**Kick-off: folding camera and sensor quadcopter**

Survey and inspection crews want an electric quadcopter that one person can carry to site, unfold and fly with different cameras and sensors. We plan 120 a year.

**Flight**
- 790 mm between motors across the diagonal, the class our crews are trained on.
- Payload 1.5 kg. Aircraft with battery 3.5 kg.
- 27 N from each rotor at full throttle.
- 21.6 V supply, to suit the crews' chargers. The motors together draw no more than 2,100 W.
- 12 minutes of hover with full payload.
- Position and heading from satellites and a compass.

**Handling**
- Folds without tools in under a minute, propellers fitted, into a case 550 x 450 mm inside and 600 mm high.
- Battery changed by hand. It must not go in upside down.
- A stop control on the outside cuts the motors whatever the electronics do.
- Survives a 3 g landing on one end of the landing gear.
- Flies in drizzle.

**Interfaces**
- Payloads hang from a flange with a 30 mm spigot, four M3 screws and a 3 mm dowel, all on a 40 mm circle, the dowel midway between two screws. They need 12 V and data, and 180 mm of clear height beneath the flange.
- Some payloads let down a line with a 20 mm hook, which must pass through the landing gear on the centre line.
- Two existing modules ride on top, side by side. Each has a foot 68 mm wide, 168 mm long and 4 mm thick, a body 60 mm wide above it, and an XT30 plug at one end, 8 mm above its underside. Each takes 5 A at battery voltage.

**Making it**
We have the usual light-airframe workshop: mills, lathes, routers, laser and press brake, several kinds of 3D printer, and a bonding and assembly bench. Outside suppliers do moulding, casting, extrusion, composites, springs, grinding, heat treatment, coatings, circuit boards and winding.

## Design

I start with weight. The brief's 3.5 kg and 1.5 kg make 5 kg at take-off, but my running estimate is 5.45 kg, so I size for that. Hover needs 5.45 x 9.81 / 4 = 13.4 N a rotor, and 4 x 27 N is 2.0 times the weight. A 3 g landing on one end puts 160 N on the gear, 80 N a side.

**Rotors that fit a 790 mm diagonal**

Neighbouring motors stand 558 mm apart. Ideal hover power at 13.4 N is 93 W for a 15 inch propeller and 77 W for an 18 inch one, so I want it large. A 20 inch disc would reach in to 140 mm from the centre, over the corners of the deck rails, which extend to 150 mm. Eighteen inches (457 mm) stays 16 mm outside them and leaves 101 mm between discs.

I estimate 0.33 N m in hover and 0.67 N m at 27 N. A direct-drive outrunner at 340 rpm/V gives 0.028 N m an ampere. It is rated at 0.4 N m, and 24 A gives 0.67 N m, so full throttle uses all of it. Four motors at 24 A and 21.6 V draw 2,074 W. I buy the 41 x 10 mm stator and build the motor round it, because its turned base then also closes the top of the pod. Two 685 bearings carry the shaft. The steel yoke has a 1.75 mm wall. Each magnet sends about 0.9 T x 7.7 / 2 = 3.5 T mm each way round it, which makes 3.5 / (1.75 x 1.2) = 1.67 T. That is close to saturation.

Straight propellers would stick out of the case on a folded arm, so each blade turns on a post between a hub and a cap bar. At 6,000 rpm a 13 g blade, its centre of mass about 101 mm from the rotor's axis, pulls about 520 N. The root has 8 x 3.4 mm beside its hole, which makes 19 MPa on average, but about three times that, 57 MPa, at the hole's edge. Glass-filled nylon can tire at that, so the root's fatigue life must be worked out and proved by spinning blades. With 480 blades of each hand a year, moulding suits them.

**Arms that thrust pushes shut**

Arms could fold level, alongside the body. The hinges on one side are 212 mm apart and each arm is 246 mm long, so both would want the same line. I fold them downward instead. Thrust then presses the arm against its stop, and the lock only has to keep it from dropping.

Thrust makes 27 x 0.246 = 6.6 N m at the hinge. A collar on the arm's sleeve meets the end faces of the bracket's two cheeks. If it bears about 10 mm above the pin, the pin carries 660 N: 27 MPa in double shear for a 4 mm pin, and about 41 MPa at its threaded end, where only 2 mm of its full diameter bears in the cheek. That is too much for a nylon bracket over time, so bracket and sleeve are milled from 7075, with bronze bushes and a hardened pin.

A threaded collar could lock the arm, but it can be left half done. I use a sprung cross pin with a knob at each end, which drops onto a 5 degree wedge on the sleeve's tail. The angle is shallow enough to hold by friction. The spring gives 4.3 N when locked and 7.5 N when pulled back 6.5 mm. A heel on the sleeve lets the same pin hold the arm folded.

The arm tube is 22 mm with a 1.2 mm wall. Bolts and cable clips pierce it, so I take 6061, which stands drilled holes well. The leg and skid tubes are only clamped and bonded, so they are bought carbon.

**A box between two plates**

The brackets stand between a 2 mm floor and a 1.2 mm deck, 37 mm apart. Each plate then takes the arm's moment as a pull or push of about 27 x 270 / 38.6 = 190 N. A moulded shell would need a large tool for 120 a year and a new one for each change. Carbon plate would weigh little more than half as much as the 7075 sheet I choose, but 7075 bends visibly before it breaks. The landing case sets the floor: I estimate 350 MPa against a yield of 500. At 1.5 mm that would be 350 x (2 / 1.5)² = 620 MPa.

Walls, rails, battery tray and covers carry little, the pods only their 27 N of thrust, and all have awkward shapes, so they are sintered PA12 and need no tools. The tray's insert holes are 5 mm deep, since the usual 5.5 mm would leave only 0.5 mm of nylon over them; now it is 1 mm. The modules slide under undercut rails on the deck onto fixed sockets, and a sprung tongue snaps in behind each foot. The satellite receiver and compass stand on a mast, 144 mm above the deck and away from the motor currents.

**Hanging the payload, and standing clear of it**

Feet under the motors would be light, but the aircraft would lose its stand as the arms fold. The gear therefore belongs to the body: one leg a side, leaning 25 degrees, to skids 460 mm apart. Alone, each leg would bend its mount by 80 N x 136 mm = 10.9 N m, so a flat brace ties the skids. A ring in its middle guides the payload's line.

The payload coupling hangs from an upper plate that rests on eight silicone dampers on a lower plate. The dampers work in compression, and if they tear, the upper plate still lies on the lower one. A nylon cage carries the lower plate under the floor.

**Power, leads and the stop**

Twelve 21700 cells, 6S2P, give 216 Wh. Hover takes 4 x 146 W at the shafts, or about 730 W at 80% efficiency; using 80% of the charge, that lasts 14 minutes. The case slides in from the rear on V-shaped ways and two latches drop into the floor. Upside down it rides about 3 mm higher and meets a lintel. Drawing it out isolates the aircraft.

The power board feeds four arms and two fused module sockets. Its motor switch is opened by a latching button in the side wall, independently of the controllers. Two 16 AWG leads and a signal lead pass through nylon bushes in each hinge, under a PTFE roller on the pin, and down the tube to a speed controller on the pod's finned lid.

**Building and opening it**

Motors, arms and legs are built as units. Cage, leg mounts, tray, arms and boards go on the floor, then the walls, deck and rails. The front wall follows with the mast, and comes off again so that both boards slide out. Payload mount, legs, brace and battery come next, and the propellers after a test without them.

**Check against the brief**

The model that follows still lacks the pull-out link, the larger cells, the boards' coating, the reworked arm tube and the cure for the power board's heat named below, and must not be released until all are settled.

- Diagonal: met, 789 mm at the discs.
- Payload 1.5 kg: thrust is 2.0 times the weight if each rotor gives its 27 N. To be tested.
- Mass 3.5 kg: missed, about 3.95 kg. The aluminium plates and drilled tubes are where to save. Carbon there saves only about 0.2 of the 0.45 kg over: will the buyer take 3.95?
- 21.6 V and 2,100 W: met at 21.6 V, 2,074 W by the controllers' current limit. A freshly charged pack would allow 96 A x 25.2 V = 2,419 W, so the flight controller caps the motors at 2,100 W, which is 83 A at that voltage and still covers the 2,074 W of full throttle. The draw is to be tested.
- Hover 12 minutes: missed with both modules on. Estimated 14, but 11 if both modules draw their full 5 A; to be tested. With up to 17 W for payload and electronics it takes 963 W x 0.2 h / 0.8 = 241 Wh, so the cells must hold at least 5.6 Ah, not 5, which leaves nothing over if my estimates are low, nor for the modules' own weight, which the buyer has yet to give, and each cell must still give (96 + 10) / 2 = 53 A. If no such cell is on sale, the buyer must decide whether 11 minutes will do with both modules.
- Position and heading: receiver and compass fitted; the compass is to be tested under full current.
- Folding: no tools needed; the minute is to be timed.
- Case: met, 491 x 392 x 528 mm folded, in 550 x 450 x 600 mm.
- Battery change: met. Two finger tabs free it. Upside down its top would stand 35.2 mm above the floor, and the lintel starts at 32.5 mm.
- Stop control: missed. The button works whatever the controllers do, but not if the motor switch itself fails shut. The battery current needs a pull-out link as well, on a cord down to a skid, since the button lies between the propellers; it must break 106 A, modules included, and never catch in flight. Its contacts, its seat in the body, its heavy leads and the cord's run are still to be worked out.
- 3 g landing: the floor is estimated within yield; the whole gear is to be tested.
- Drizzle: to be tested. The motor's upper bearing has a rain lip, but the body is vented, not sealed, so its boards need a waterproof coating, which isn't in the model yet.
- Payload flange and modules: met. The flange has a 30 mm bore, four M3 and the dowel on a 40 mm circle, with 12 V, 1 A and data. The module slots are 68.5 x 169 x 4.5 mm for feet of 68 x 168 x 4, with sockets 8 mm up and 7 A fuses for 5 A. Clear height is 204 mm above the ring, for 180, and the line's passage is 26 mm, for a 20 mm hook.
- 120 a year: only blades and rubber skid caps need moulds.

Weak spots remain. The arms' first bending modes are estimated at 42 and 54 Hz, below hover speed, which is about 70 Hz loaded but only 60 Hz without payload, so each run-up passes through them and the empty aircraft hovers close to the second. The arm tube's section must be reworked to keep that mode clear of both hover speeds. With single copper the power board's main tracks would reach about 140 °C at a sustained 95 A. Beside the battery that risks a fire, so I order them with twice the copper. In 25 °C air that halves their rise from 115 to about 58 °C, but 83 °C is still hotter than the cells may get, so the tracks need copper bars, or full throttle a time limit, and the cells' temperature is then to be measured at full current. The yoke has almost no magnetic margin: if the motor gives less than 0.67 N m at 24 A, its wall must be thicker.

design.py (build123d, millimetres) builds the pieces and their assembly, and ends with product, the parts list, where each made piece names the folder of its shop programs. Its other words: bodies: what moves as one, the first standing still; joins: how the copies of a body hold; joints: a tree, each at 0 in the pose drawn; stops: copies that meet at the end of a range; springs: their two ends; cables: drawn only; order: each copy with the way it comes from, and how far; show: about six seconds of the product at work; limbs: a latch, tab or flap that bends as part of its piece; carries: the load of its use; yearly: how many are made in a year; spec: the ratings, loads, sizes and flows of such a product; drives: what moves each axis; tools: tool points with their payload; balances: it walks, flies, swims or balances. Part 1 of 3:

FILE: design.py
"""Modular folding quadcopter. X runs along the brace, Y along the skids, and the mast stands toward -Y."""

import math

from build123d import *


# ---------------------------------------------------------------- sizes
M25, M3, M4 = 2.5, 3, 4
CLEAR25, CLEAR3, CLEAR4 = 2.9, 3.4, 4.5
INSERT_D, INSERT_L, INSERT_HOLE = 4, 4, 5.5
SINK_D = 6.72  # countersink for ISO 10642 M3
TAPPING_PILOT, TAPPING_CLEAR = 1.7, 2.5
LEAD, EDGE = 0.4, 0.3  # chamfers: lead-ins, and the ends of small turned pieces
BOLT_HOLE = 3.2  # an M3 that locates as well
CENTRE_D = 1.4
SLIP, SINTERED_SLIP = 0.1, 0.3  # play round a tube: in a machined socket, and in a sintered one

# Body
FLOOR_Z, FLOOR_T, ROOM, DECK_T = 328.5, 2, 37, 1.2
DECK_Z = FLOOR_Z + ROOM
DECK_TOP, BELLY_Z = DECK_Z + DECK_T, FLOOR_Z - FLOOR_T
BODY_X, FRONT_Y, REAR_Y, WALL, PLATE_CORNER = 82, -97, 88, 2, 3
ARM_ANGLES = (45, 135, 225, 315)
SPACER_X, SPACER_Y, SPACER_D, SPACER_BORE, SPACER_EDGE, TAB_X, TAB_Y = 98, 12.5, 5.5, 3.2, 0.2, 103, 17
PEG_D, PEG_HOLE = 2.7, 3
SIDE_PEGS, PEG_STUB, DECK_PEG_L = [(79, y) for y in (-45, 0, 45)], 3, 2.5
MAST_POSTS, MAST_PAD = [(-13, -92), (13, -92)], 4
FRONT_POSTS = [(-62, -92), (62, -92)] + MAST_POSTS
FRONT_WALL_X = 74.5
RAIL_IN, RAIL_OUT, RAIL_H, RAIL_EAR_R, RAIL_EAR_W, RAIL_SEAT = 69, 91, 8, 150, 30, 4.5
RAIL_BEVEL, RAIL_BLEND, RAIL_TIP_R, RAIL_SKIN, RAIL_HOLE_D, RAIL_HOLE_YS = 5, 20, 6, 2, 2.5, (-60, -30, 0, 30, 60)
UNDERCUT, UNDERCUT_H = 4, 4.5
CENTRE_RAIL_W, CENTRE_RAIL_L, CENTRE_RAIL_SCREWS, INDEX_HOLES = 17, 174, (-65, -5, 55), (-35, 25)
CATCH_ROOT, CATCH_Y, CATCH_END, CATCH_T, CATCH_BARB, CATCH_ROOM, CATCH_GAP = 60, 82, 91, 2, 1.2, 1.7, 0.6
BLOCK_X = (CENTRE_RAIL_W / 2 + RAIL_IN) / 2  # the middle of a module slot
BLOCK_W, BLOCK_D, BLOCK_H, BLOCK_SCREW_X = 32, 10, 12.5, 11.5
COVER_W, COVER_D, COVER_DROP, COVER_SCREW_Z, SOCKET_Z = 17, 9, 11, 2.2, 8
ANTENNA_AT, COAX_AT, COAX_HOLE = (-80, 77), (-77, 62), 3
GROMMET_AT, GROMMET_HOLE = (33, -40.5), 7
FLOOR_WINDOW, FLOOR_WINDOW_Y, FLOOR_WINDOW_R = (76, 80), 12, 14  # airs the battery
SWITCH_Y, SWITCH_Z, USB_Y, USB_Z = -41, 27, -54.5, 25

# Mast and puck
MAST_Y, MAST_D, MAST_WALL, MAST_Z, MAST_L = -113, 25, 1, 374, 131
MAST_SCREW_Z, SPIGOT_L, SPIGOT_BORE = 5, 16, 12
MAST_VENT_D, MAST_VENT_TOP, MAST_VENT_ROWS = 2, 115, ((15, 18, 6), (-75, 9, 12))  # each row: angle from the front, pitch, count
FOOT_W, FOOT_D, FOOT_H = 60, 10, 50
FOOT_SCREWS = [(x, z) for x in (-22, 22) for z in (337, 357)]
GNSS_LEAD_Z = 345.5
PUCK_D, PUCK_H, PUCK_EDGE, PUCK_WALL, GNSS_Z = 69, 23, 4, 1.6, 6
PUCK_SCREWS = [(x, y) for x in (-17, 17) for y in (-17, 17)]

# Battery and boards, with heights from the floor
PACK, PACK_R, PACK_Y = (130, 146, 22.4), 10.5, -31  # twelve 21700 cells, six abreast
CASE_W, CASE_LOW, CASE_HIGH, CASE_FRONT, CASE_REAR, CASE_WALL, CASE_END, CASE_BEVEL, CASE_LEAD = 133, 7, 32, -36, 117, 1.2, 1.5, 5, 2.5
CASE_VENTS = (((90, 54), 12, CASE_LOW), ((70, 90), 30, CASE_HIGH - CASE_WALL))  # size, middle and height of each
LATCH_X, LATCH_W, LATCH_LOW, LATCH_T, LATCH_ROOT, LATCH_END, LATCH_BARB, LATCH_LIFT = 28, 16, 0.5, 3, 52, 98, 1.5, 3.8
LATCH_WINDOW, LATCH_WINDOW_Y, LATCH_PLAY, PACK_DRAW = (20, 12), 77, 0.3, 125
TRAY_WALL, TRAY_PLAY, TRAY_SCREWS = 1.6, 0.5, [(x, y) for x in (-64.5, 64.5) for y in (-24, 72)]
DOOR_LIP, DOOR_PAD_X, STRIP, STRIP_X, STRIP_Y = 1.5, 45, (10, 70, 7), 52, 25
BOARD_W, BOARD_L, BOARD_T, BOARD_Y, STANDOFF_D, STANDOFF_L = 104, 50, 1.6, -62, 4.2, 8
BOARD_SCREWS, BOARD_NOTCH = [(-25, 21), (25, 21), (-32.5, -21), (32.5, -21)], 6
OUTLET_YS, OUTLET_X = (-16, 0, 16), 39
OUTLET_POLE, OUTLET_HOLE = 2.5, 1.9  # XT30
INLET_POLES, INLET_TAILS, INLET_HOLE = (-7.5, -2.5, 2.5, 7.5), (12.5, 15.3, 18.1, 20.9), 1.5  # blade connector, 5 mm pitch
INLET_W, INLET_L, INLET_H, INLET_DEPTH, NOSE, NOSE_L, NOSE_FLOAT, CONTACT = 23, 14.5, 12, 9, (19.8, 8.8), 9, 0.5, (0.8, 7.5, 6)
CONTROLLER_Y, CONTROLLER_PITCH, CONTROLLER_LIFT = -67, 30.5, 14
CONTROLLER_POSTS = [(i * CONTROLLER_PITCH / 2, CONTROLLER_Y - BOARD_Y + j * CONTROLLER_PITCH / 2) for i in (-1, 1) for j in (-1, 1)]
FC_PLUG_AT, PAYLOAD_PLUG_AT, STOP_PLUG_AT, JST_H = (-5.5, -21), (23.9, -21), (16, 20), 4.3
BOARD_TOP, INLET_Z, INLET_MOUTH = FLOOR_Z + STANDOFF_L, STANDOFF_L + INLET_H / 2, BOARD_Y + BOARD_L / 2

# Arm fold; X runs outward from the pivot
PIVOT_R, PIVOT_Z, DIHEDRAL = 150, 343, 2
BRACKET_W, CHEEK_T, BRACKET_BACK, BRACKET_FRONT, FLANGE_T = 28, 3.5, -38, -14, 3.5
BRACKET_LOW, BRACKET_HIGH = FLOOR_Z - PIVOT_Z, DECK_Z - PIVOT_Z
KNUCKLE_R, CHEEK_TOP, INNER_R, THROAT_R = 7, 15, 3, 4.5
WINDOWS = [(-35, -19, BRACKET_LOW + FLANGE_T, 1), (-35, -24, 10.5, BRACKET_HIGH - FLANGE_T)]
BRACKET_SCREWS, RAIL_SCREW = [(x, y) for x in (-30.5, -17.5) for y in (-6, 6)], (-24, 0)
CABLE_HOLE_D, CABLE_HOLE_Z = 14, -3.5
LOCK_X, LOCK_Z, LOCK_D, LOCK_SLOT, LOCK_TRAVEL, LOCK_SLOT_END, LOCK_L = -16.5, 6.5, 5, 5.1, 6.5, -10, 28.2
LOCK_TAP, LOCK_DRILL = 6, 8
STEM_D, STEM_L, STEM_TIP, STEM_SEAT, STEM_GUIDE = 2.5, 30, 1.5, 2.55, 2.7
SPRING_FACE, SPRING_SEAT, SPRING_BORE = -27, -36, 4.4
SPRING_D, SPRING_WIRE, SPRING_COILS, SPRING_FREE = 4, 0.45, 16, 25.5
SPRING_L = LOCK_X - LOCK_D / 2 - SPRING_SEAT
KNOB_D, KNOB_L, KNOB_SEAT, KNOB_RECESS = 10, 6, 3, 5
PIN_D, PIN_PLAY, PIN_HEAD_D, PIN_HEAD_H, PIN_THREAD_L, PIN_SLOT_W, PIN_SLOT_H, PIN_FILLET = 4, 0.04, 7, 2.2, 5.5, 1, 1, 0.5
BUSH_D, BUSH_PRESS = 6, 0.03
LUG_IN, LUG_OUT, LUG_TOP, TAIL_X, TAIL_T = 6.4, 10.4, 11, -20, 1.5
LEDGE_X, LEDGE_SLOPE, FOLDED_LOCK_X, HEEL_Z, HEEL_W, HEEL_SLOPE = -10.5, 3, -11.5, -12.5, 1.2, 8
AXIS_Z, SLEEVE_D, SLEEVE_END, COLLAR_END, COLLAR_R, SLEEVE_WAY = 2, 26, 40, 12, 2, 16
KEEL_W, KEEL_Z, KEEL_X, CLAMP_XS, CLAMP_Z, CLAMP_SEAT, CLAMP_SPOT = 11, -16, 26, (29.5, 36.5), -12.2, 4, 5
SLIT_W, SAW_D, SAW_X, SAW_Z = 1, 40, 31.5, -27
KEY_HOLE, SLEEVE_BUSH_FLANGE = 3.1, 1

# Arm and pod; heights count from the tube's axis
TUBE_D, TUBE_WALL, MOTOR_X, TUBE_STOP = 22, 1.2, 246, 28
ARM_TUBE_L = MOTOR_X - TUBE_STOP - COLLAR_END
BOLT_X, RIVET_XS, RIVET_D = 48, (122, 155), 2.5
LINER_D, LINER_BORE, LINER_L, BAND_BORE, BAND_L, BAND_LEAD = 19.4, 17.8, 24, 12, 8, 1
LINER_X = COLLAR_END + SLEEVE_BUSH_FLANGE
KEY_X = LINER_X + BAND_L / 2
POD_D, POD_LOW, POD_HIGH, POD_WALL, POD_EDGE, BOLT_BOSS = 50, -14, 6, 2, 1.2, 0.5
NECK_W, NECK_END, NECK_TOP, NECK_RIDGE, CUFF_D, CUFF_L = 30, -57, 14.5, 12, 28, 4
HOOD_R, HOOD_ANGLE, HOOD_LOW, HOOD_HIGH = 30, 96, -5, 5
BASE_SCREW_R, POD_POST_D, POD_SPACER_D, POD_POST_SHORT = 20, 7, 4.5, 0.3
SINK_PLATE_D, SINK_TOP, SINK_T, FIN_GAP, FIN_PITCH, FIN_GAPS, SINK_SPOT = 45.7, -10, 1.5, 3, 4.5, 9, 8
ESC, ESC_SCREWS, ESC_BOSS_D, MOSFET_H, PAD, PAD_SQUEEZED = (38, 20, 1.6), [(-16.5, 0), (16.5, 0)], 4.5, 1, (26, 18, 1), 0.8
ESC_Z, SINK_LOW = SINK_TOP + PAD_SQUEEZED + MOSFET_H, SINK_TOP - SINK_T

# Motor
BASE_D, BASE_LOW, BASE_FLOOR, BASE_RIM, BASE_INNER, BASE_SPIGOT = 51, 4, 7.5, 12.5, 46, 45.8
COLUMN_D, COLUMN_TOP, STATOR_SEAT_D, COLUMN_FOOT_D, COLUMN_FOOT_Z = 14.96, 26, 18, 22, 10
BEARING_D, BEARING_W, BEARING_ZS, LAND_D, CLIP_ROOM_D = 11, 5, (7.5, 21), 9, 18.5
PHASE_SLOT, PHASE_Y, BEARING_PRESS = (12.5, 5.5), 16, 0.015
STATOR_D, STATOR_Z, STATOR_H, TEETH, POLES = 41, 13, 10, 12, 14
YOKE_D, YOKE_H = 48.5, 12
YOKE_BORE, MAGNET_T = 45, 1.5
COMB_H, COMB_NOTCH, PRELOAD_GAP = 2, 8.1, 0.6
BELL_Z, BELL_TOP, BELL_CEILING, BELL_INNER, LIP_D, LIP_BORE, LIP_Z = STATOR_Z + YOKE_H, 33, 28, 42.6, 18.4, 16.4, 24.5
BELL_SHOULDER_D, BELL_RELIEF, BELL_VENT_D, BELL_VENT_R, BELL_VENTS = 6.8, 27.2, 4, 13.5, 6
SHAFT_D, SHAFT_PRESS, SHAFT_END, SHAFT_HEAD_D, SHAFT_HEAD_H = 5, 0.02, 5.6, 6.6, 1.3
JOURNAL_D = SHAFT_D - 0.01  # the inner rings slide on it under their preload
CLIP_GROOVE_D, CLIP_T, PILOT_D, PILOT_PLAY, PILOT_TOP = 3.2, 0.6, 4, 0.04, 41.5

# Propeller: 18 inch, on the usual seat of a 4 mm pilot and two M3 at 12 mm
PROP_SCREW_PITCH, BLADE_PIVOT, HUB_W, HUB_T, POST_D, POST_H = 12, 21, 15, 2.5, 5.95, 4.35
ROOT_T, ROOT_HOLE, BLADE_EDGE, HUB_CAP_BEVEL, HUB_CAP_SLOT = 3.4, 7, 0.8, 0.8, (26, 7)
ROOT_BUSH_BORE, ROOT_BUSH_L, ROOT_BUSH_PRESS, ROOT_FLANGE_D, ROOT_FLANGE_T = 6, 3.5, 0.05, 11, 0.5
# station, leading edge, trailing edge, pitch angle, thickness, height of the chord on the blade's axis
BLADE_ROWS = [(9, 7.5, -7.5, 0, 3.4, 1.7), (19, 7, -10, 4, 3.2, 1.3), (25, 6.5, -19, 9, 2.8, 1), (30, 6.3, -36, 11.5, 2.6, 0.9),
              (110, 5.7, -22.7, 10.5, 2, -1.1), (207.5, 4.9, -6.5, 9, 1.3, -3.3)]
BLADE_BACK, BLADE_FORWARD = 125, 154.5

# Landing gear; lengths along a leg count from the skid's axis
SKID_X, SKID_Z, SKID_D, SKID_WALL, SKID_L, LEG_WALL, LEAN = 230, 13, 12, 2, 384, 1, 25
LEG_START, LEG_END, FERRULE_START, FERRULE_NECK, FERRULE_END, LEG_SCREW_S, MOUNT_FACE_S = 12, 304, 278, 308, 339, 327, 321
FERRULE_D, FERRULE_BORE, FERRULE_CORE, FERRULE_CORE_END, NECK_D, NECK_PLAY = 26, TUBE_D + SLIP, 12, 318, 16, 0.05
MOUNT_IN, MOUNT_FLANGE, MOUNT_BOSS_W, MOUNT_FACE_W, MOUNT_SCREW_X = 69, 5, 22, 24, 73
TEE_L, TEE_H, TEE_RIB_W, TEE_CLAMP_X, TEE_CLAMP_ZS = 94, 35, 11, -16.5, (18, 30)
CLAMP_L, CLAMP_TAIL, CLAMP_NOSE, CLAMP_LOW, CLAMP_TOP, CLAMP_SCREW_X, CLAMP_PEG_X = 20, -19, 13, -8, 13, -12.5, 7
CLAMP_NUT_Z = -2
CLAMP_SLIT, CLAMP_SLIT_Z = 2.5, 1.5  # in tees and skid clamps, which grip their tubes before it shuts
CAP_D, CAP_STEP_D, CAP_L, CAP_STEP, CAP_BORE, CAP_DEPTH, CAP_EDGE = 26, 22, 30, 4, 11.6, 26, 1.2
CAP_GROOVES, CAP_GROOVE_PITCH, CAP_GROOVE_R = 6, 3, 0.6
BRACE_T, BRACE_W, BRACE_SCREW_XS, BRACE_HOLE_XS, BRACE_MIDDLE_L, FORK_START = 2, 26, (38, 80), (120, 160), 200, 30
BRACE_Z = SKID_Z + CLAMP_TOP
RING_D, RING_BORE, RING_H, RING_EDGE, RING_TAP, RING_DRILL = 39, 28, 9, 1.5, 4.8, 6.6
RING_SCREW_R, BRACE_HOLE = (RING_D + RING_BORE) / 4, 26

# Payload mount
CAGE_W, CAGE_L, CAGE_Z, CAGE_CORNER, CAGE_POST = 102, 122, 257, 7, (45.5, 55.5)
CAGE_WINDOWS = ((58, 42), (84, 45))  # width and height in the ends, and in the sides
DAMPER_PLATE_R, DAMPER_LOBE, DAMPER_PLATE_T, DAMPER_H, DAMPER_HOLE, DAMPER_R, DAMPER_Y = 61, 22, 2, 11, 7, 53, 13
LOWER_PLATE_Z, LOWER_PLATE_HOLE, UPPER_PLATE_HOLE = CAGE_Z, 51, 24
UPPER_PLATE_Z = LOWER_PLATE_Z + DAMPER_PLATE_T + DAMPER_H
COUPLING_Z, COUPLING_D, COUPLING_RING_H, COUPLING_STEM_D, COUPLING_BORE, COUPLING_WAY = 239, 49, 12, 38, 30, 26
COUPLING_SCREW_R, PAYLOAD_SCREW_R, COUPLING_TAP, COUPLING_DRILL = 16, 20, 6, 8
COUPLING_PILOT_L, COUPLING_WEB, WAIST_D, WAIST_TOP, DOWEL_D, DOWEL_DEPTH, DOWEL_ANGLE = 8, (14, 16), 33, 21, 3, 5, 45
SOCKET_D, SOCKET_L, SOCKET_FLAT, SOCKET_PLAY, ACCESS_HOLE = 12, 14, 5.2, 0.1, 8
HOUSING_D, HOUSING_H = 54, 24

UP, DOWN, X, Y = Vector(0, 0, 1), Vector(0, 0, -1), Vector(1, 0, 0), Vector(0, 1, 0)
ON = (Align.CENTER, Align.CENTER, Align.MIN)
CUT = Mode.SUBTRACT


# ---------------------------------------------------------------- features
def turned(x, y, angle):
    a = math.radians(angle)
    return x * math.cos(a) - y * math.sin(a), x * math.sin(a) + y * math.cos(a)


def circle_of(radius, count, start=0):
    return [turned(radius, 0, start + 360 * k / count) for k in range(count)]


def quartered(x, y):
    return [(x, y), (-x, y), (-x, -y), (x, -y)]


def level(points, z):
    return [(x, y, z) for x, y in points]


def block(x0, x1, y0, y1, z0, z1, mode=Mode.ADD):
    with Locations(((x0 + x1) / 2, (y0 + y1) / 2, (z0 + z1) / 2)):
        Box(abs(x1 - x0), abs(y1 - y0), abs(z1 - z0), mode=mode)


def bosses(d, length, way, points, mode=Mode.ADD):
    with Locations(*[Plane(origin=p, z_dir=way).location for p in points]):
        Cylinder(d / 2, length, align=ON, mode=mode)


def holes(d, depth, way, points, lead=0):
    """Holes that start at the points, with a 45 degree lead-in."""
    bosses(d, depth, way, points, CUT)
    if lead:
        with Locations(*[Plane(origin=p, z_dir=way).location for p in points]):
            Cone(d / 2 + lead, d / 2, lead, align=ON, mode=CUT)


def countersunk(depth, points):
    holes(CLEAR3, depth, DOWN, points, (SINK_D - CLEAR3) / 2)


def tapped(d, pitch, thread, drilled, way, points):
    """Blind threads, with the tap drill's hole beyond them."""
    holes(d, thread, way, points)
    holes(d - pitch, drilled, way, points)


def centre_hole(z):
    """For the lathe's tailstock, in the lower end of a slender piece."""
    revolve(half_section([(0, z), (CENTRE_D / 2, z), (0, z + CENTRE_D / 2 / math.tan(math.radians(30)))]), mode=CUT)


def pegs(length, way, points):
    bosses(PEG_D, length - LEAD, way, points)
    with Locations(*[Plane(origin=Vector(p) + way * (length - LEAD), z_dir=way).location for p in points]):
        Cone(PEG_D / 2, PEG_D / 2 - LEAD, LEAD, align=ON)


def outline(points, plane=Plane.XY):
    with BuildSketch(plane) as sketch:
        Polygon(*points, align=None)
    return sketch.sketch


def half_section(points):
    """A round piece's outline as (radius, height), to revolve about Z."""
    return outline(points, Plane.XZ)


def ring_section(bore, outside, z0, z1, edge):
    r, R = bore / 2, outside / 2
    return [(r + edge, z0), (R - edge, z0), (R, z0 + edge), (R, z1 - edge), (R - edge, z1), (r + edge, z1), (r, z1 - edge), (r, z0 + edge)]


def tube(d, wall, length, cross=()):
    """cross: holes as (diameter, height, direction, through both walls)."""
    with BuildPart() as part:
        with BuildSketch():
            Circle(d / 2)
            Circle(d / 2 - wall, mode=CUT)
        extrude(amount=length)
        for size, z, way, both in cross:
            holes(size, d if both else d / 2, way, [Vector(0, 0, z) - way * d / 2])
    return part.part


def corners_at(sketch, *points):
    return [min(sketch.vertices(), key=lambda v: math.dist((v.X, v.Y), p)) for p in points]


def on_leg(s, out=0):
    """X and Z of a point s along the right leg and out from its axis."""
    x, z = turned(out, s, LEAN)
    return SKID_X + x, SKID_Z + z


def on_brackets(points, angles=ARM_ANGLES):
    return [turned(PIVOT_R + x, y, a) for a in angles for x, y in points]


# ---------------------------------------------------------------- body
def body_outline(tabs):
    """Floor and deck: a rectangle with an ear under each bracket and a tab for each leg."""
    with BuildSketch() as sketch:
        with Locations((0, (FRONT_Y + REAR_Y) / 2)):
            Rectangle(2 * BODY_X, REAR_Y - FRONT_Y)
        for angle in ARM_ANGLES[:2]:
            Rectangle(2 * (PIVOT_R + BRACKET_FRONT), BRACKET_W, rotation=angle)
        for y, reach, width in tabs:
            with Locations((0, y)):
                Rectangle(2 * reach, width)
        fillet(sketch.vertices(), PLATE_CORNER)
    return sketch.sketch


FLOOR_TAB = [(0, TAB_X, 2 * TAB_Y)]
DECK_TAB = [(s * SPACER_Y, TAB_X, 2 * (TAB_Y - SPACER_Y)) for s in (-1, 1)] + [(0, RAIL_OUT - 1, 60)]  # their broad root lies under the rail
WALL_PEGS = [(s * x, y) for s in (-1, 1) for x, y in SIDE_PEGS]
BLOCK_SCREWS = [(s * BLOCK_X + x, FRONT_Y + BLOCK_D / 2 + 1) for s in (-1, 1) for x in (-BLOCK_SCREW_X, BLOCK_SCREW_X)]
BOARD_FEET = [(x, BOARD_Y + y) for x, y in BOARD_SCREWS]
FLOOR_HOLES = on_brackets(BRACKET_SCREWS) + quartered(SPACER_X, SPACER_Y) + quartered(MOUNT_SCREW_X, SPACER_Y) + quartered(*CAGE_POST) + FRONT_POSTS + TRAY_SCREWS + BOARD_FEET
FLOOR_OPENINGS = [((0, FLOOR_WINDOW_Y), FLOOR_WINDOW, FLOOR_WINDOW_R), *[((s * LATCH_X, LATCH_WINDOW_Y), LATCH_WINDOW, 2) for s in (-1, 1)]]
DECK_HOLES = on_brackets([*BRACKET_SCREWS, RAIL_SCREW]) + quartered(SPACER_X, SPACER_Y) + BLOCK_SCREWS + MAST_POSTS + [(0, y) for y in CENTRE_RAIL_SCREWS]


def make_floor():
    with BuildPart() as part:
        extrude(body_outline(FLOOR_TAB), FLOOR_T)
        with BuildSketch():
            for middle, size, radius in FLOOR_OPENINGS:
                with Locations(middle):
                    RectangleRounded(*size, radius)
        extrude(amount=FLOOR_T, mode=CUT)
        holes(CLEAR3, FLOOR_T, DOWN, level(FLOOR_HOLES, FLOOR_T))
        holes(PEG_HOLE, FLOOR_T, DOWN, level(WALL_PEGS, FLOOR_T))
        holes(GROMMET_HOLE, FLOOR_T, DOWN, level([GROMMET_AT], FLOOR_T))
    return part.part


def make_deck():
    with BuildPart() as part:
        extrude(body_outline(DECK_TAB), DECK_T)
        holes(CLEAR3, DECK_T, DOWN, level(DECK_HOLES, DECK_T))
        holes(PEG_HOLE, DECK_T, DOWN, level(WALL_PEGS, DECK_T))
        holes(COAX_HOLE, DECK_T, DOWN, level([COAX_AT], DECK_T))
    return part.part


def side_wall(switch):
    """Stands between floor and deck on its pegs; its ends flare to the brackets."""
    back = PIVOT_R + BRACKET_BACK - 0.2
    knee = BODY_X - BRACKET_W / 2 * math.sqrt(2)
    half = [(BODY_X, knee), turned(back, -BRACKET_W / 2, 45), turned(back, WALL - BRACKET_W / 2, 45), (BODY_X - WALL, knee + WALL * math.tan(math.radians(22.5)))]
    with BuildPart() as part:
        extrude(outline([(x, -y) for x, y in half[::-1]] + half), ROOM)
        bosses(5, PEG_STUB, UP, level(SIDE_PEGS, 0) + level(SIDE_PEGS, ROOM - PEG_STUB))
        pegs(FLOOR_T, DOWN, level(SIDE_PEGS, 0))
        pegs(DECK_PEG_L, UP, level(SIDE_PEGS, ROOM))
        if switch:
            holes(8.2, WALL, -X, [(BODY_X, SWITCH_Y, SWITCH_Z)])  # stop button
            holes(12.2, WALL, -X, [(BODY_X, USB_Y, USB_Z)])  # USB socket
    return part.part


def make_left_wall():
    return side_wall(False)


def make_right_wall():
    return side_wall(True)


def make_front_wall():
    """Its two inner posts take the mast's moment into floor and deck. It comes off with the mast, and both boards then slide out."""
    with BuildPart() as part:
        block(-FRONT_WALL_X, FRONT_WALL_X, FRONT_Y, FRONT_Y + WALL, 0, ROOM)
        block(3 - FOOT_W / 2, FOOT_W / 2 - 3, FRONT_Y, FRONT_Y + MAST_PAD, 0, ROOM - 3)
        bosses(8, ROOM, UP, level(FRONT_POSTS, 0))
        holes(INSERT_D, INSERT_HOLE, UP, level(FRONT_POSTS, 0))
        holes(INSERT_D, INSERT_HOLE, DOWN, level(MAST_POSTS, ROOM))
        holes(CLEAR3, MAST_PAD, Y, [(x, FRONT_Y, z - FLOOR_Z) for x, z in FOOT_SCREWS])
        holes(SPIGOT_BORE, MAST_PAD, Y, [(0, FRONT_Y, GNSS_LEAD_Z - FLOOR_Z)])
        with BuildSketch(Plane.XZ.offset(-FRONT_Y)):  # notches for the module leads
            with Locations((-BLOCK_X, ROOM), (BLOCK_X, ROOM)):
                RectangleRounded(13, 16, 2)
        extrude(amount=-WALL, mode=CUT)
    return part.part


def side_rail(antenna):
    """Outer edge of a module slot. An ear covers each bracket's screws, and has a screw of its own."""
    tip, slant = [turned(RAIL_EAR_R, s * RAIL_EAR_W / 2, 45) for s in (-1, 1)], RAIL_EAR_W / 2 * math.sqrt(2)
    half, ears = [(RAIL_OUT, RAIL_OUT - slant), *tip, (RAIL_IN, RAIL_IN + slant)], (-45, 45)
    straight, hollow = half[0][1] - RAIL_BLEND * math.tan(math.radians(22.5)), RAIL_H - RAIL_SKIN
    start, end = PIVOT_R + BRACKET_SCREWS[0][0] - 3.3, RAIL_EAR_R - RAIL_SKIN
    with BuildPart() as part:
        with BuildSketch() as plan:
            Polygon(*[(x, -y) for x, y in half[::-1]], *half, align=None)
            fillet(corners_at(plan, *tip, *[(x, -y) for x, y in tip]), RAIL_TIP_R)
            fillet(corners_at(plan, half[0], (half[0][0], -half[0][1])), RAIL_BLEND)
        extrude(amount=RAIL_H)
        with BuildSketch(Plane.XY.offset(RAIL_H - RAIL_BEVEL - 1)):  # the outer edge's bevel, which runs out into the ears
            with Locations((RAIL_OUT + RAIL_BLEND, 0)):
                SlotCenterToCenter(2 * straight, 2 * (RAIL_BLEND - 1), rotation=90)
        extrude(amount=RAIL_BEVEL + 2, taper=-45, mode=CUT)
        block(RAIL_IN, RAIL_IN + UNDERCUT, -100, 100, 0, UNDERCUT_H, CUT)
        block(RAIL_IN + UNDERCUT + 1.5, RAIL_OUT - RAIL_BEVEL - 0.5, -70, 70, 0, hollow, CUT)  # hollow underside
        with BuildSketch():
            for angle in ears:
                with Locations(turned((start + end) / 2, 0, angle)):
                    RectangleRounded(end - start, RAIL_EAR_W - 7, 4, rotation=angle)
        extrude(amount=hollow, mode=CUT)
        screws = on_brackets([RAIL_SCREW], ears)
        bosses(9, hollow, UP, level(screws, 0))
        holes(CLEAR3, RAIL_H, DOWN, level(screws, RAIL_H))
        holes(6.2, RAIL_H - RAIL_SEAT, DOWN, level(screws, RAIL_H))
        holes(RAIL_HOLE_D, RAIL_SKIN, DOWN, [(RAIL_IN + 9, y, RAIL_H) for y in RAIL_HOLE_YS])
        if antenna:
            x, y = turned(*ANTENNA_AT, 180)
            holes(8.2, RAIL_H, DOWN, [(x, y, RAIL_H)], LEAD)
            block(x - 3, x + 3, y, -69, 0, hollow, CUT)
    return part.part


def make_left_rail():
    return side_rail(True)


def make_right_rail():
    return side_rail(False)


def make_centre_rail():
    """A tongue on each side snaps in behind a module's foot; pressing its end frees the module."""
    web, end = CENTRE_RAIL_W / 2 - UNDERCUT, CENTRE_RAIL_L / 2
    tongue = [(web - CATCH_T, CATCH_ROOT), (web, CATCH_ROOT), (web, CATCH_Y), (web + CATCH_BARB, CATCH_Y), (web + CATCH_BARB, CATCH_Y + 1), (web, end), (web, CATCH_END),
              (web - CATCH_T, CATCH_END)]
    with BuildPart() as part:
        block(-web, web, -end, end, 0, UNDERCUT_H)
        block(-CENTRE_RAIL_W / 2, CENTRE_RAIL_W / 2, -end, end, UNDERCUT_H, RAIL_H)
        chamfer(part.edges().filter_by(Axis.Z).group_by(Axis.Y)[-1], 1)
        for s in (-1, 1):
            block(s * (web - CATCH_T - CATCH_ROOM), s * web, CATCH_ROOT, end, 0, UNDERCUT_H, CUT)
            extrude(outline([(s * x, y) for x, y in tongue], Plane.XY.offset(CATCH_GAP / 2)), UNDERCUT_H - 1.5 * CATCH_GAP, dir=UP)
        holes(INSERT_D, INSERT_HOLE, UP, [(0, y, 0) for y in CENTRE_RAIL_SCREWS])
        holes(M3, RAIL_H, UP, [(0, y, 0) for y in CENTRE_RAIL_SCREWS + INDEX_HOLES])
    return part.part


def make_socket_block():
    """Ends a module slot and holds its XT30 socket."""
    with BuildPart() as part:
        block(-BLOCK_W / 2, BLOCK_W / 2, 0, BLOCK_D, 0, BLOCK_H)
        fillet(part.edges().filter_by(Axis.Y).group_by(Axis.Z)[-1], 2)
        block(-5.2, 5.2, 0, BLOCK_D, SOCKET_Z - 2.7, SOCKET_Z + 2.7, CUT)  # XT30, 10.2 x 5.2
        holes(INSERT_D, INSERT_HOLE, UP, [(x, BLOCK_D / 2 + 1, 0) for x in (-BLOCK_SCREW_X, BLOCK_SCREW_X)])
        holes(TAPPING_PILOT, 8, Y, [(0, 0, COVER_SCREW_Z)])
    return part.part


def make_socket_cover():
    """Leads the socket's two wires down past the deck and through the front wall."""
    with BuildPart() as part:
        block(-COVER_W / 2, COVER_W / 2, -COVER_D, 0, -COVER_DROP, BLOCK_H)
        fillet(part.edges().filter_by(Axis.Y) + part.faces().sort_by(Axis.Y)[0].edges(), 1.4)
        block(1.5 - COVER_W / 2, COVER_W / 2 - 1.5, 1.2 - COVER_D, 0, 1.5 - COVER_DROP, BLOCK_H - 1.5, CUT)
        bosses(4.4, COVER_D - 1, -Y, [(0, 0, COVER_SCREW_Z)])
        bosses(6.4, 4.5, Y, [(0, 1 - COVER_D, COVER_SCREW_Z)])
        holes(TAPPING_CLEAR, COVER_D, Y, [(0, -COVER_D, COVER_SCREW_Z)])
        holes(4.5, COVER_D - 5, Y, [(0, -COVER_D, COVER_SCREW_Z)])
    return part.part


def make_antenna_cap():
    with BuildPart() as part:
        revolve(half_section([(3, -2), (3.7, -2), (4, -1.7), (4, 0), (7, 0), (7, 14), (10.5, 15), (10.5, 17), (9, 18), (0, 18), (0, 15), (3, 15)]))
    return part.part


def make_red_spacer():
    with BuildPart() as part:
        revolve(half_section(ring_section(SPACER_BORE, SPACER_D, 0, ROOM, SPACER_EDGE)))
    return part.part


def make_tray():
    """Two V ways carry the battery by its bevelled edges. Upside down it would ride higher, and can't pass the lintel"""
    inner, outer = CASE_W / 2 - CASE_BEVEL - 1, CASE_W / 2 + TRAY_PLAY + TRAY_WALL
    way = lambda x: (x, CASE_LOW + x - (CASE_W / 2 - CASE_BEVEL))
    top, under = way(CASE_W / 2 + TRAY_PLAY), [(x, way(x)[1] - 1.4 * TRAY_WALL) for x in (outer - TRAY_WALL, inner + TRAY_WALL)]
    with BuildPart() as part:
        for s in (-1, 1):
            section = [(inner, 0), way(inner), top, (outer, top[1]), (outer, 0), (outer - TRAY_WALL, 0), *under, (inner + TRAY_WALL, 0)]
            extrude(outline([(s * x, z) for x, z in section], Plane.XZ.offset(-CASE_FRONT)), REAR_Y - CASE_FRONT, dir=Y)
            block(s * (inner - 4), s * outer, CASE_FRONT - 3, CASE_FRONT, 0, CASE_LOW + 9)  # front stop
            block(s * (outer - TRAY_WALL), s * outer, REAR_Y - 8, REAR_Y, 0, ROOM - 0.2)
        block(-outer, outer, REAR_Y - 5, REAR_Y, CASE_HIGH + TRAY_PLAY, ROOM - 0.2)  # lintel
        block(-inner, inner, CASE_FRONT + 1, CASE_FRONT + 7, 0, 2 * TRAY_WALL)
        bosses(8, way(inner)[1], UP, level(TRAY_SCREWS, 0))
        holes(INSERT_D, INSERT_HOLE - 0.5, UP, level(TRAY_SCREWS, 0))  # leaves 1 mm of nylon above
    return part.part


def case_section(inset, y):
    """Seen from the front, so much inside the battery case's skin."""
    x, low, high, bevel = CASE_W / 2 - inset, CASE_LOW + inset, CASE_HIGH - inset, CASE_BEVEL - inset * (2 - math.sqrt(2))
    with BuildSketch(Plane.XZ.offset(-y)) as sketch:
        Polygon((bevel - x, low), (x - bevel, low), (x, low + bevel), (x, high), (-x, high), (-x, low + bevel), align=None)
        fillet(sketch.vertices().group_by(Axis.Y)[-1], CASE_LEAD + 0.5 - inset)
    return sketch.sketch


def make_battery_case():
    """Two latches under it drop into the floor's windows, and a pull draws them in further. Lifting both tabs frees it"""
    edge, top = LATCH_WINDOW_Y + LATCH_WINDOW[1] / 2 - LATCH_PLAY, LATCH_LOW + LATCH_T
    latch = [(LATCH_ROOT - 9, CASE_LOW), (LATCH_ROOT - 4, LATCH_LOW), (edge - 9, LATCH_LOW), (edge - 2, -LATCH_BARB), (edge, -LATCH_BARB), (edge, LATCH_LOW), (LATCH_END, LATCH_LOW),
             (LATCH_END, LATCH_LOW + LATCH_T / 2), (edge, top), (LATCH_ROOT + 1, top), (LATCH_ROOT, top + 1), (LATCH_ROOT, CASE_LOW)]
    with BuildPart() as part:
        loft([case_section(CASE_WALL, CASE_FRONT), case_section(0, CASE_FRONT + CASE_LEAD)])
        extrude(case_section(0, CASE_FRONT + CASE_LEAD), CASE_REAR - CASE_FRONT - CASE_LEAD, dir=Y)
        loft([case_section(1.5 * CASE_WALL, CASE_FRONT + CASE_END), case_section(CASE_WALL, CASE_FRONT + 2 * CASE_LEAD)], mode=CUT)
        extrude(case_section(CASE_WALL, CASE_FRONT + 2 * CASE_LEAD), CASE_REAR - CASE_FRONT, dir=Y, mode=CUT)
        for s in (-1, 1):
            block(s * DOOR_PAD_X - 1, s * DOOR_PAD_X + 1, CASE_FRONT + 1, PACK_Y, CASE_LOW + 1, CASE_HIGH - 1)  # the cells stop on these ribs
            extrude(outline(latch, Plane.YZ.offset(s * LATCH_X)), LATCH_W / 2, both=True)
        for size, y, z in CASE_VENTS:
            with BuildSketch(Plane.XY.offset(z)):
                with Locations((0, y)):
                    RectangleRounded(*size, 10)
            extrude(amount=CASE_WALL, mode=CUT)
        with BuildSketch(Plane.XZ.offset(-CASE_FRONT)):
            with Locations((0, INLET_Z)):
                Rectangle(NOSE[0] + 2 * NOSE_FLOAT, NOSE[1] + 2 * NOSE_FLOAT)
        extrude(amount=-CASE_END, mode=CUT)
    return part.part


def make_door():
    """Bonded into the battery case, where its pads press the cells home"""
    with BuildPart() as part:
        extrude(case_section(0, 0), WALL, dir=Y)
        chamfer(part.faces().sort_by(Axis.Y)[-1].edges(), 1)
        extrude(case_section(CASE_WALL + SINTERED_SLIP / 2, 0), DOOR_LIP, dir=-Y)
        extrude(case_section(2 * CASE_WALL, 0), DOOR_LIP, dir=-Y, mode=CUT)
    return part.part


def board_outline():
    """The notch lets the payload's leads down through the floor."""
    with BuildSketch() as sketch:
        Rectangle(BOARD_W, BOARD_L)
        with Locations((GROMMET_AT[0], BOARD_L / 2)):
            SlotCenterToCenter(BOARD_L - 2 * (GROMMET_AT[1] - BOARD_Y), BOARD_NOTCH, rotation=90, mode=CUT)
    return sketch.sketch


INLET_PADS = [(x, y) for x in INLET_POLES for y in INLET_TAILS]


def make_power_board():
    with BuildPart() as part:
        extrude(board_outline(), BOARD_T)
        holes(STANDOFF_D, BOARD_T, UP, level(BOARD_SCREWS, 0))
        holes(BOLT_HOLE, BOARD_T, UP, level(CONTROLLER_POSTS, 0))
        holes(INLET_HOLE, BOARD_T, UP, level(INLET_PADS, 0))
        holes(OUTLET_HOLE, BOARD_T, UP, [(x, row + y, 0) for row in OUTLET_YS for x, y in quartered(OUTLET_X, OUTLET_POLE)])
    return part.part


# ---------------------------------------------------------------- mast
SPIGOT_D = MAST_D - 2 * MAST_WALL - SINTERED_SLIP
MAST_HOLES = [(CLEAR3, MAST_SCREW_Z, Y, False), (CLEAR3, MAST_L - MAST_SCREW_Z, -Y, False),
              *[(MAST_VENT_D, MAST_VENT_TOP - k * pitch, Vector(*turned(0, 1, angle)), True) for angle, pitch, count in MAST_VENT_ROWS for k in range(count)]]


def make_mast_foot():
    back = FRONT_Y - MAST_Y
    with BuildPart() as part:
        with BuildSketch() as plan:
            nose = turned(0, -MAST_D / 2, 35)
            Polygon((-FOOT_W / 2, back), (-FOOT_W / 2, back - FOOT_D), (-nose[0], nose[1]), nose, (FOOT_W / 2, back - FOOT_D), (FOOT_W / 2, back), align=None)
            fillet(corners_at(plan, (-FOOT_W / 2, back - FOOT_D), (FOOT_W / 2, back - FOOT_D)), 3)
            Circle(MAST_D / 2)
        extrude(amount=-FOOT_H)
        revolve(half_section([(0, 0), (SPIGOT_D / 2, 0), (SPIGOT_D / 2, SPIGOT_L - 1), (SPIGOT_D / 2 - 1, SPIGOT_L), (0, SPIGOT_L)]))
        extrude(outline([(-17, back), (-17, 0), (-6, -8), (6, -8), (17, 0), (17, back)], Plane.XY.offset(2.5 - FOOT_H)), FOOT_H - 11, mode=CUT)
        holes(SPIGOT_BORE, SPIGOT_L + 10, DOWN, [(0, 0, SPIGOT_L)])
        holes(INSERT_D, INSERT_HOLE, -Y, [(x, back, z - MAST_Z) for x, z in FOOT_SCREWS])
        holes(INSERT_D, SPIGOT_D / 2, Y, [(0, -SPIGOT_D / 2, MAST_SCREW_Z)])
    return part.part


def make_mast():
    return tube(MAST_D, MAST_WALL, MAST_L, MAST_HOLES)


def make_puck_base():
    with BuildPart() as part:
        Cylinder(PUCK_D / 2, PUCK_EDGE + 0.5, align=ON)
        fillet(part.edges().sort_by(Axis.Z)[0], PUCK_EDGE)
        bosses(PUCK_D - 2 * PUCK_WALL - 0.4, PUCK_EDGE, UP, [(0, 0, 2.5)])  # lip that centres the lid
        holes(PUCK_D - 4 * PUCK_WALL - 0.4, 6, UP, [(0, 0, 2)])
        revolve(half_section([(0, 0), (SPIGOT_D / 2, 0), (SPIGOT_D / 2, 1 - SPIGOT_L), (SPIGOT_D / 2 - 1, -SPIGOT_L), (0, -SPIGOT_L)]))
        bosses(7.5, GNSS_Z - 1, UP, level(PUCK_SCREWS, 1))
        holes(SPIGOT_BORE, SPIGOT_L + 2, UP, [(0, 0, -SPIGOT_L)])
        holes(TAPPING_CLEAR, GNSS_Z, UP, level(PUCK_SCREWS, 0))
        holes(4.6, 3.5, UP, level(PUCK_SCREWS, 0))
        holes(INSERT_D, SPIGOT_D / 2, -Y, [(0, SPIGOT_D / 2, -MAST_SCREW_Z)])
    return part.part


def make_puck_lid():
    rim = PUCK_EDGE + 0.5
    with BuildPart() as part:
        with BuildSketch(Plane.XZ) as section:
            Polygon((PUCK_D / 2, rim), (PUCK_D / 2, PUCK_H), (0, PUCK_H), (0, PUCK_H - PUCK_WALL), (PUCK_D / 2 - PUCK_WALL, PUCK_H - PUCK_WALL), (PUCK_D / 2 - PUCK_WALL, rim), align=None)
            fillet(corners_at(section, (PUCK_D / 2, PUCK_H)), PUCK_EDGE)
            fillet(corners_at(section, (PUCK_D / 2 - PUCK_WALL, PUCK_H - PUCK_WALL)), PUCK_EDGE - PUCK_WALL)
        revolve()
        bosses(5.5, PUCK_H - GNSS_Z - BOARD_T - 1, UP, level(PUCK_SCREWS, GNSS_Z + BOARD_T))
        holes(TAPPING_PILOT, 7, UP, level(PUCK_SCREWS, GNSS_Z + BOARD_T))
    return part.part


# ---------------------------------------------------------------- arm fold
def bracket_outline():
    """The cheek's end face leans with the dihedral: the sleeve's collar stops on it and carries the thrust."""
    touch = turned(KNUCKLE_R, 0, DIHEDRAL)
    top = (touch[0] - (CHEEK_TOP - touch[1]) * math.tan(math.radians(DIHEDRAL)), CHEEK_TOP)
    with BuildSketch() as sketch:
        with BuildLine():
            Polyline(touch, top, (BRACKET_FRONT, CHEEK_TOP), (BRACKET_FRONT, BRACKET_HIGH), (BRACKET_BACK, BRACKET_HIGH), (BRACKET_BACK, BRACKET_LOW),
                     (BRACKET_FRONT, BRACKET_LOW), (BRACKET_FRONT, -KNUCKLE_R), (0, -KNUCKLE_R))
            RadiusArc((0, -KNUCKLE_R), touch, -KNUCKLE_R)
        make_face()
        fillet(corners_at(sketch, (BRACKET_FRONT, CHEEK_TOP), (BRACKET_FRONT, -KNUCKLE_R)), INNER_R)
    return sketch.sketch


def make_bracket():
    gap, side = BRACKET_W - 2 * CHEEK_T, BRACKET_W / 2
    with BuildPart() as part:
        extrude(Plane.XZ * bracket_outline(), side, both=True)
        with BuildSketch(Plane.XZ):
            for x0, x1, z0, z1 in WINDOWS:
                with Locations(((x0 + x1) / 2, (z0 + z1) / 2)):
                    RectangleRounded(x1 - x0, z1 - z0, INNER_R)
            with Locations(((LOCK_X - LOCK_TRAVEL + LOCK_SLOT_END) / 2, LOCK_Z)):  # runs on past both wedges, so the pin never seats on its end
                SlotCenterToCenter(LOCK_SLOT_END - LOCK_X + LOCK_TRAVEL, LOCK_SLOT)
        extrude(amount=side, both=True, mode=CUT)
        block(BRACKET_FRONT, 2 * KNUCKLE_R, -gap / 2, gap / 2, BRACKET_LOW, BRACKET_HIGH, CUT)
        with BuildSketch(Plane.YZ.offset(SPRING_FACE)):
            with Locations((0, (BRACKET_LOW + BRACKET_HIGH) / 2)):
                RectangleRounded(gap, ROOM - 2 * FLANGE_T, THROAT_R)
        extrude(amount=BRACKET_FRONT - SPRING_FACE, mode=CUT)
        holes(SPRING_BORE, SPRING_FACE - SPRING_SEAT, -X, [(SPRING_FACE, 0, LOCK_Z)])
        holes(STEM_GUIDE, SPRING_SEAT - BRACKET_BACK, -X, [(SPRING_SEAT, 0, LOCK_Z)])
        holes(CABLE_HOLE_D, SPRING_FACE - BRACKET_BACK, -X, [(SPRING_FACE, 0, CABLE_HOLE_Z)])
        for s in (-1, 1):
            holes(PIN_D, CHEEK_T, -s * Y, [(0, s * side, 0)], PIN_FILLET)
        holes(M3, FLANGE_T + 1.5, DOWN, level([*BRACKET_SCREWS, RAIL_SCREW], BRACKET_HIGH))
        holes(M3, FLANGE_T + 1.5, UP, level(BRACKET_SCREWS, BRACKET_LOW))
    return part.part


def barrel_outline():
    """Round above, drawn out below into the keel that takes the clamp screws."""
    corner = (KEEL_W / 2, KEEL_Z - AXIS_Z)
    angle = math.degrees(math.atan2(corner[1], corner[0]) + math.acos(SLEEVE_D / 2 / math.hypot(*corner)))
    y, z = turned(SLEEVE_D / 2, 0, angle)
    with BuildSketch() as sketch:
        with BuildLine():
            Polyline((-y, AXIS_Z + z), (-KEEL_W / 2, KEEL_Z), (KEEL_W / 2, KEEL_Z), (y, AXIS_Z + z))
            ThreePointArc((y, AXIS_Z + z), (0, AXIS_Z + SLEEVE_D / 2), (-y, AXIS_Z + z))
        make_face()
    return sketch.sketch


def lug_outline():
    """Spread, the lock pin lies on the tail's ledge, which with the dihedral is a self-locking wedge of 5 degrees. Folded, it wedges under the heel.
    The ramp between them pushes the pin aside as the arm is raised"""
    low, high = AXIS_Z - SLEEVE_D / 2, AXIS_Z + SLEEVE_D / 2
    (pin_x, pin_z), ledge, wedge = turned(LOCK_X, LOCK_Z, -DIHEDRAL), math.radians(LEDGE_SLOPE), math.radians(HEEL_SLOPE)
    root, tip = [(x, pin_z - LOCK_D / 2 / math.cos(ledge) + (x - pin_x) * math.tan(ledge)) for x in (LEDGE_X, TAIL_X)]
    heel, notch = [(-LOCK_Z - LOCK_D / 2 / math.cos(wedge) + (z - FOLDED_LOCK_X) * math.tan(wedge), z) for z in (HEEL_Z, -KNUCKLE_R)]
    with BuildSketch() as sketch:
        Polygon((COLLAR_END, low), (COLLAR_END, high), (KNUCKLE_R, high), (KNUCKLE_R, LUG_TOP), (-4, LUG_TOP), root, tip, (TAIL_X, tip[1] - TAIL_T),
                (heel[0] - HEEL_W, heel[1] + HEEL_W), heel, notch, (KNUCKLE_R, -KNUCKLE_R), (KNUCKLE_R, low), align=None)
        fillet(corners_at(sketch, (KNUCKLE_R, LUG_TOP), (KNUCKLE_R, -KNUCKLE_R), root, (-4, LUG_TOP), notch), INNER_R)
    return sketch.sketch

def make_sleeve():
    low = AXIS_Z - SLEEVE_D / 2
    with BuildPart() as part:
        extrude(Plane.XZ * lug_outline(), LUG_OUT, both=True)
        block(TAIL_X, KNUCKLE_R, -LUG_IN, LUG_IN, HEEL_Z, AXIS_Z + SLEEVE_D / 2, CUT)
        with BuildSketch(Plane.YZ.offset(KNUCKLE_R)):
            with Locations((0, AXIS_Z)):
                RectangleRounded(BRACKET_W, SLEEVE_D, COLLAR_R)
        extrude(amount=COLLAR_END - KNUCKLE_R)
        extrude(Plane.YZ.offset(COLLAR_END) * barrel_outline(), SLEEVE_END - COLLAR_END, dir=X)
        with BuildSketch(Plane.XZ):  # the keel stands only under the clamp screws
            with Locations((KEEL_X - 15, low - 5)):
                RectangleRounded(30, 10, INNER_R)
        extrude(amount=SLEEVE_D, both=True, mode=CUT)
        holes(TUBE_D + SLIP, SLEEVE_END - COLLAR_END, -X, [(SLEEVE_END, 0, AXIS_Z)], LEAD)
        holes(SLEEVE_WAY, COLLAR_END - KNUCKLE_R + EDGE, -X, [(COLLAR_END, 0, AXIS_Z)])
        holes(BUSH_D, 2 * LUG_OUT, -Y, [(0, LUG_OUT, 0)], EDGE)
        holes(KEY_HOLE, SLEEVE_D / 2, UP, [(KEY_X, 0, low)])  # its screw sets the rotor upright, and keeps the arm in
        screws = [(x, 0, CLAMP_Z) for x in CLAMP_XS]
        holes(M25, SLEEVE_D / 2, -Y, screws)
        holes(CLEAR25, SLEEVE_D / 2, Y, screws)
        holes(CLAMP_SPOT, SLEEVE_D / 2, Y, [(x, CLAMP_SEAT, CLAMP_Z) for x in CLAMP_XS])
        with BuildSketch(Plane.XZ):
            with Locations((SAW_X + SAW_D / 2, SAW_Z)):
                SlotCenterToCenter(SAW_D, SAW_D)
        extrude(amount=SLIT_W / 2, both=True, mode=CUT)
    return part.part


def make_bush():
    with BuildPart() as part:
        revolve(half_section(ring_section(PIN_D, BUSH_D + BUSH_PRESS, 0, LUG_OUT - LUG_IN, EDGE)))
    return part.part


PIN_R, PIN_TIP, PIN_SHOULDER = (PIN_D - PIN_PLAY) / 2, -BRACKET_W - PIN_THREAD_L, 1.1 - BRACKET_W
PIN_SECTION = [(0, PIN_TIP), (M3 / 2 - LEAD, PIN_TIP), (M3 / 2, PIN_TIP + LEAD), (M3 / 2, PIN_SHOULDER), (PIN_R, PIN_SHOULDER + LEAD), (PIN_R, 0), (PIN_HEAD_D / 2, 0),
               (PIN_HEAD_D / 2, PIN_HEAD_H - 0.6), (PIN_HEAD_D / 2 - 0.6, PIN_HEAD_H), (0, PIN_HEAD_H)]


def make_pivot_pin():
    with BuildPart() as part:
        with BuildSketch(Plane.XZ) as section:
            Polygon(*PIN_SECTION, align=None)
            fillet(corners_at(section, (PIN_R, 0)), PIN_FILLET)
        revolve()
        centre_hole(PIN_TIP)
        block(-PIN_HEAD_D, PIN_HEAD_D, -PIN_SLOT_W / 2, PIN_SLOT_W / 2, PIN_HEAD_H - PIN_SLOT_H, PIN_HEAD_H, CUT)
    return part.part


def make_lock_pin():
    """A stem is bonded into its cross hole. It runs in the bracket's back, guides the spring and keeps the pin square."""
    half = [(LOCK_D / 2, LOCK_L / 2 - EDGE), (LOCK_D / 2 - EDGE, LOCK_L / 2), (0, LOCK_L / 2)]
    with BuildPart() as part:
        revolve(half_section([(r, -z) for r, z in half[::-1]] + half))
        holes(STEM_SEAT, LOCK_D, X, [(-LOCK_D / 2, 0, 0)])
        for s in (-1, 1):
            tapped(M25, 0.45, LOCK_TAP, LOCK_DRILL, -s * UP, [(0, 0, s * LOCK_L / 2)])
    return part.part


KNOB_SECTION = [(CLEAR25 / 2, 0), (KNOB_D / 2 - 0.5, 0), (KNOB_D / 2, 0.5), (KNOB_D / 2, KNOB_L - 1.5), (KNOB_D / 2 - 1.5, KNOB_L), (KNOB_RECESS / 2, KNOB_L),
                (KNOB_RECESS / 2, KNOB_SEAT), (CLEAR25 / 2, KNOB_SEAT)]


def make_lock_knob():
    with BuildPart() as part:
        revolve(half_section(KNOB_SECTION))
    return part.part


def make_lock_spring():
    return tube(SPRING_D, SPRING_WIRE, SPRING_L)


# ---------------------------------------------------------------- arm
ARM_TUBE_HOLES = [(BOLT_HOLE, ARM_TUBE_L + TUBE_STOP - BOLT_X, X, True), (BOLT_HOLE, KEY_X - COLLAR_END, -X, False), *[(RIVET_D, z, -X, False) for z in RIVET_XS]]


def make_arm_tube():
    return tube(TUBE_D, TUBE_WALL, ARM_TUBE_L, ARM_TUBE_HOLES)


LINER_SECTION = [(BAND_BORE / 2 + BAND_LEAD, 0), (LINER_D / 2 - EDGE, 0), (LINER_D / 2, EDGE), (LINER_D / 2, LINER_L - EDGE), (LINER_D / 2 - EDGE, LINER_L), (LINER_BORE / 2, LINER_L),
                 (LINER_BORE / 2, BAND_L), (BAND_BORE / 2 + BAND_LEAD, BAND_L), (BAND_BORE / 2, BAND_L - BAND_LEAD), (BAND_BORE / 2, BAND_LEAD)]


def make_liner():
    """Keeps the tube's end from being crushed. The screws end inside its thick band, clear of the leads"""
    with BuildPart() as part:
        revolve(half_section(LINER_SECTION))
        holes(M3, LINER_D, X, [(-LINER_D / 2, 0, BAND_L / 2)])
    return part.part


BASE_SCREWS = circle_of(BASE_SCREW_R, 4, 45)


def make_pod():
    """Open below for the heat sink. Steel spacers, bonded into its posts, take the motor screws' preload; air and the LED's light leave under the hood."""
    with BuildPart() as part:
        with BuildSketch(Plane.XY.offset(POD_LOW)) as plan:
            Circle(POD_D / 2)
            Rectangle(-NECK_END, NECK_W, align=(Align.MAX, Align.CENTER))
            fillet(corners_at(plan, (-20, NECK_W / 2), (-20, -NECK_W / 2)), 25)
        extrude(amount=POD_HIGH - POD_LOW)
        fillet(part.edges().group_by(Axis.Z)[0].filter_by(lambda e: e.center().X > NECK_END + 1), POD_EDGE)
        roof = [(-NECK_W / 2, POD_HIGH), (NECK_W / 2, POD_HIGH), (NECK_RIDGE / 2, NECK_TOP), (-NECK_RIDGE / 2, NECK_TOP)]
        extrude(outline(roof, Plane.YZ.offset(NECK_END)), -NECK_END - 20)
        bosses(CUFF_D, CUFF_L, -X, [(NECK_END, 0, 0)])
        with BuildSketch(Plane.XZ.rotated((0, 0, -HOOD_ANGLE / 2))):
            Polygon((POD_D / 2 - 1, HOOD_LOW), (HOOD_R, HOOD_LOW), (HOOD_R, HOOD_HIGH), (POD_D / 2 - 1, HOOD_HIGH), align=None)
        revolve(revolution_arc=HOOD_ANGLE)
        with BuildSketch(Plane.XZ.rotated((0, 0, 10 - HOOD_ANGLE / 2))):
            Polygon((POD_D / 2 - 3, HOOD_LOW - 1), (HOOD_R - 1.5, HOOD_LOW - 1), (HOOD_R - 1.5, HOOD_HIGH - 2), (POD_D / 2 - 3, HOOD_HIGH - 2), align=None)
        revolve(revolution_arc=HOOD_ANGLE - 20, mode=CUT)
        holes(BASE_D + 0.6, NECK_TOP, UP, [(0, 0, POD_HIGH)])
        holes(POD_D - 2 * POD_WALL, POD_HIGH - POD_LOW, DOWN, [(0, 0, POD_HIGH)], LEAD)
        bosses(POD_POST_D, BASE_LOW - SINK_TOP - 2 * POD_POST_SHORT, UP, level(BASE_SCREWS, SINK_TOP + POD_POST_SHORT))
        holes(POD_SPACER_D + 2 * SLIP, BASE_LOW - SINK_TOP, UP, level(BASE_SCREWS, SINK_TOP))
        bosses(POD_POST_D, BOLT_BOSS, DOWN, [(-BOLT_X, 0, POD_LOW)])
        holes(TUBE_D + SINTERED_SLIP, CUFF_L - NECK_END - TUBE_STOP, X, [(NECK_END - CUFF_L, 0, 0)], 0.6)
        holes(16, 8, X, [(-TUBE_STOP, 0, 0)])
        holes(BOLT_HOLE, NECK_TOP - POD_LOW + BOLT_BOSS, DOWN, [(-BOLT_X, 0, NECK_TOP)])
    return part.part


FIN_GAP_YS = [(k - (FIN_GAPS - 1) / 2) * FIN_PITCH for k in range(FIN_GAPS)]


def make_heat_sink():
    """Shuts the pod from below and carries the speed controller, away from the motor's heat"""
    with BuildPart() as part:
        bosses(SINK_PLATE_D, SINK_TOP - POD_LOW, DOWN, [(0, 0, SINK_TOP)])
        with BuildSketch(Plane.XY.offset(POD_LOW)):
            with Locations(*[(0, y) for y in FIN_GAP_YS]):
                Rectangle(POD_D, FIN_GAP)
            with Locations(*BASE_SCREWS):
                Circle(SINK_SPOT / 2)
        extrude(amount=SINK_LOW - POD_LOW, mode=CUT)
        bosses(ESC_BOSS_D, ESC_Z - SINK_TOP, UP, level(ESC_SCREWS, SINK_TOP))
        holes(M25, ESC_Z - SINK_LOW, DOWN, level(ESC_SCREWS, ESC_Z))
        holes(CLEAR3, SINK_T, DOWN, level(BASE_SCREWS, SINK_TOP))
    return part.part


# ---------------------------------------------------------------- motor
SEAT_R = (BEARING_D - BEARING_PRESS) / 2  # N7 seats for two 685 bearings
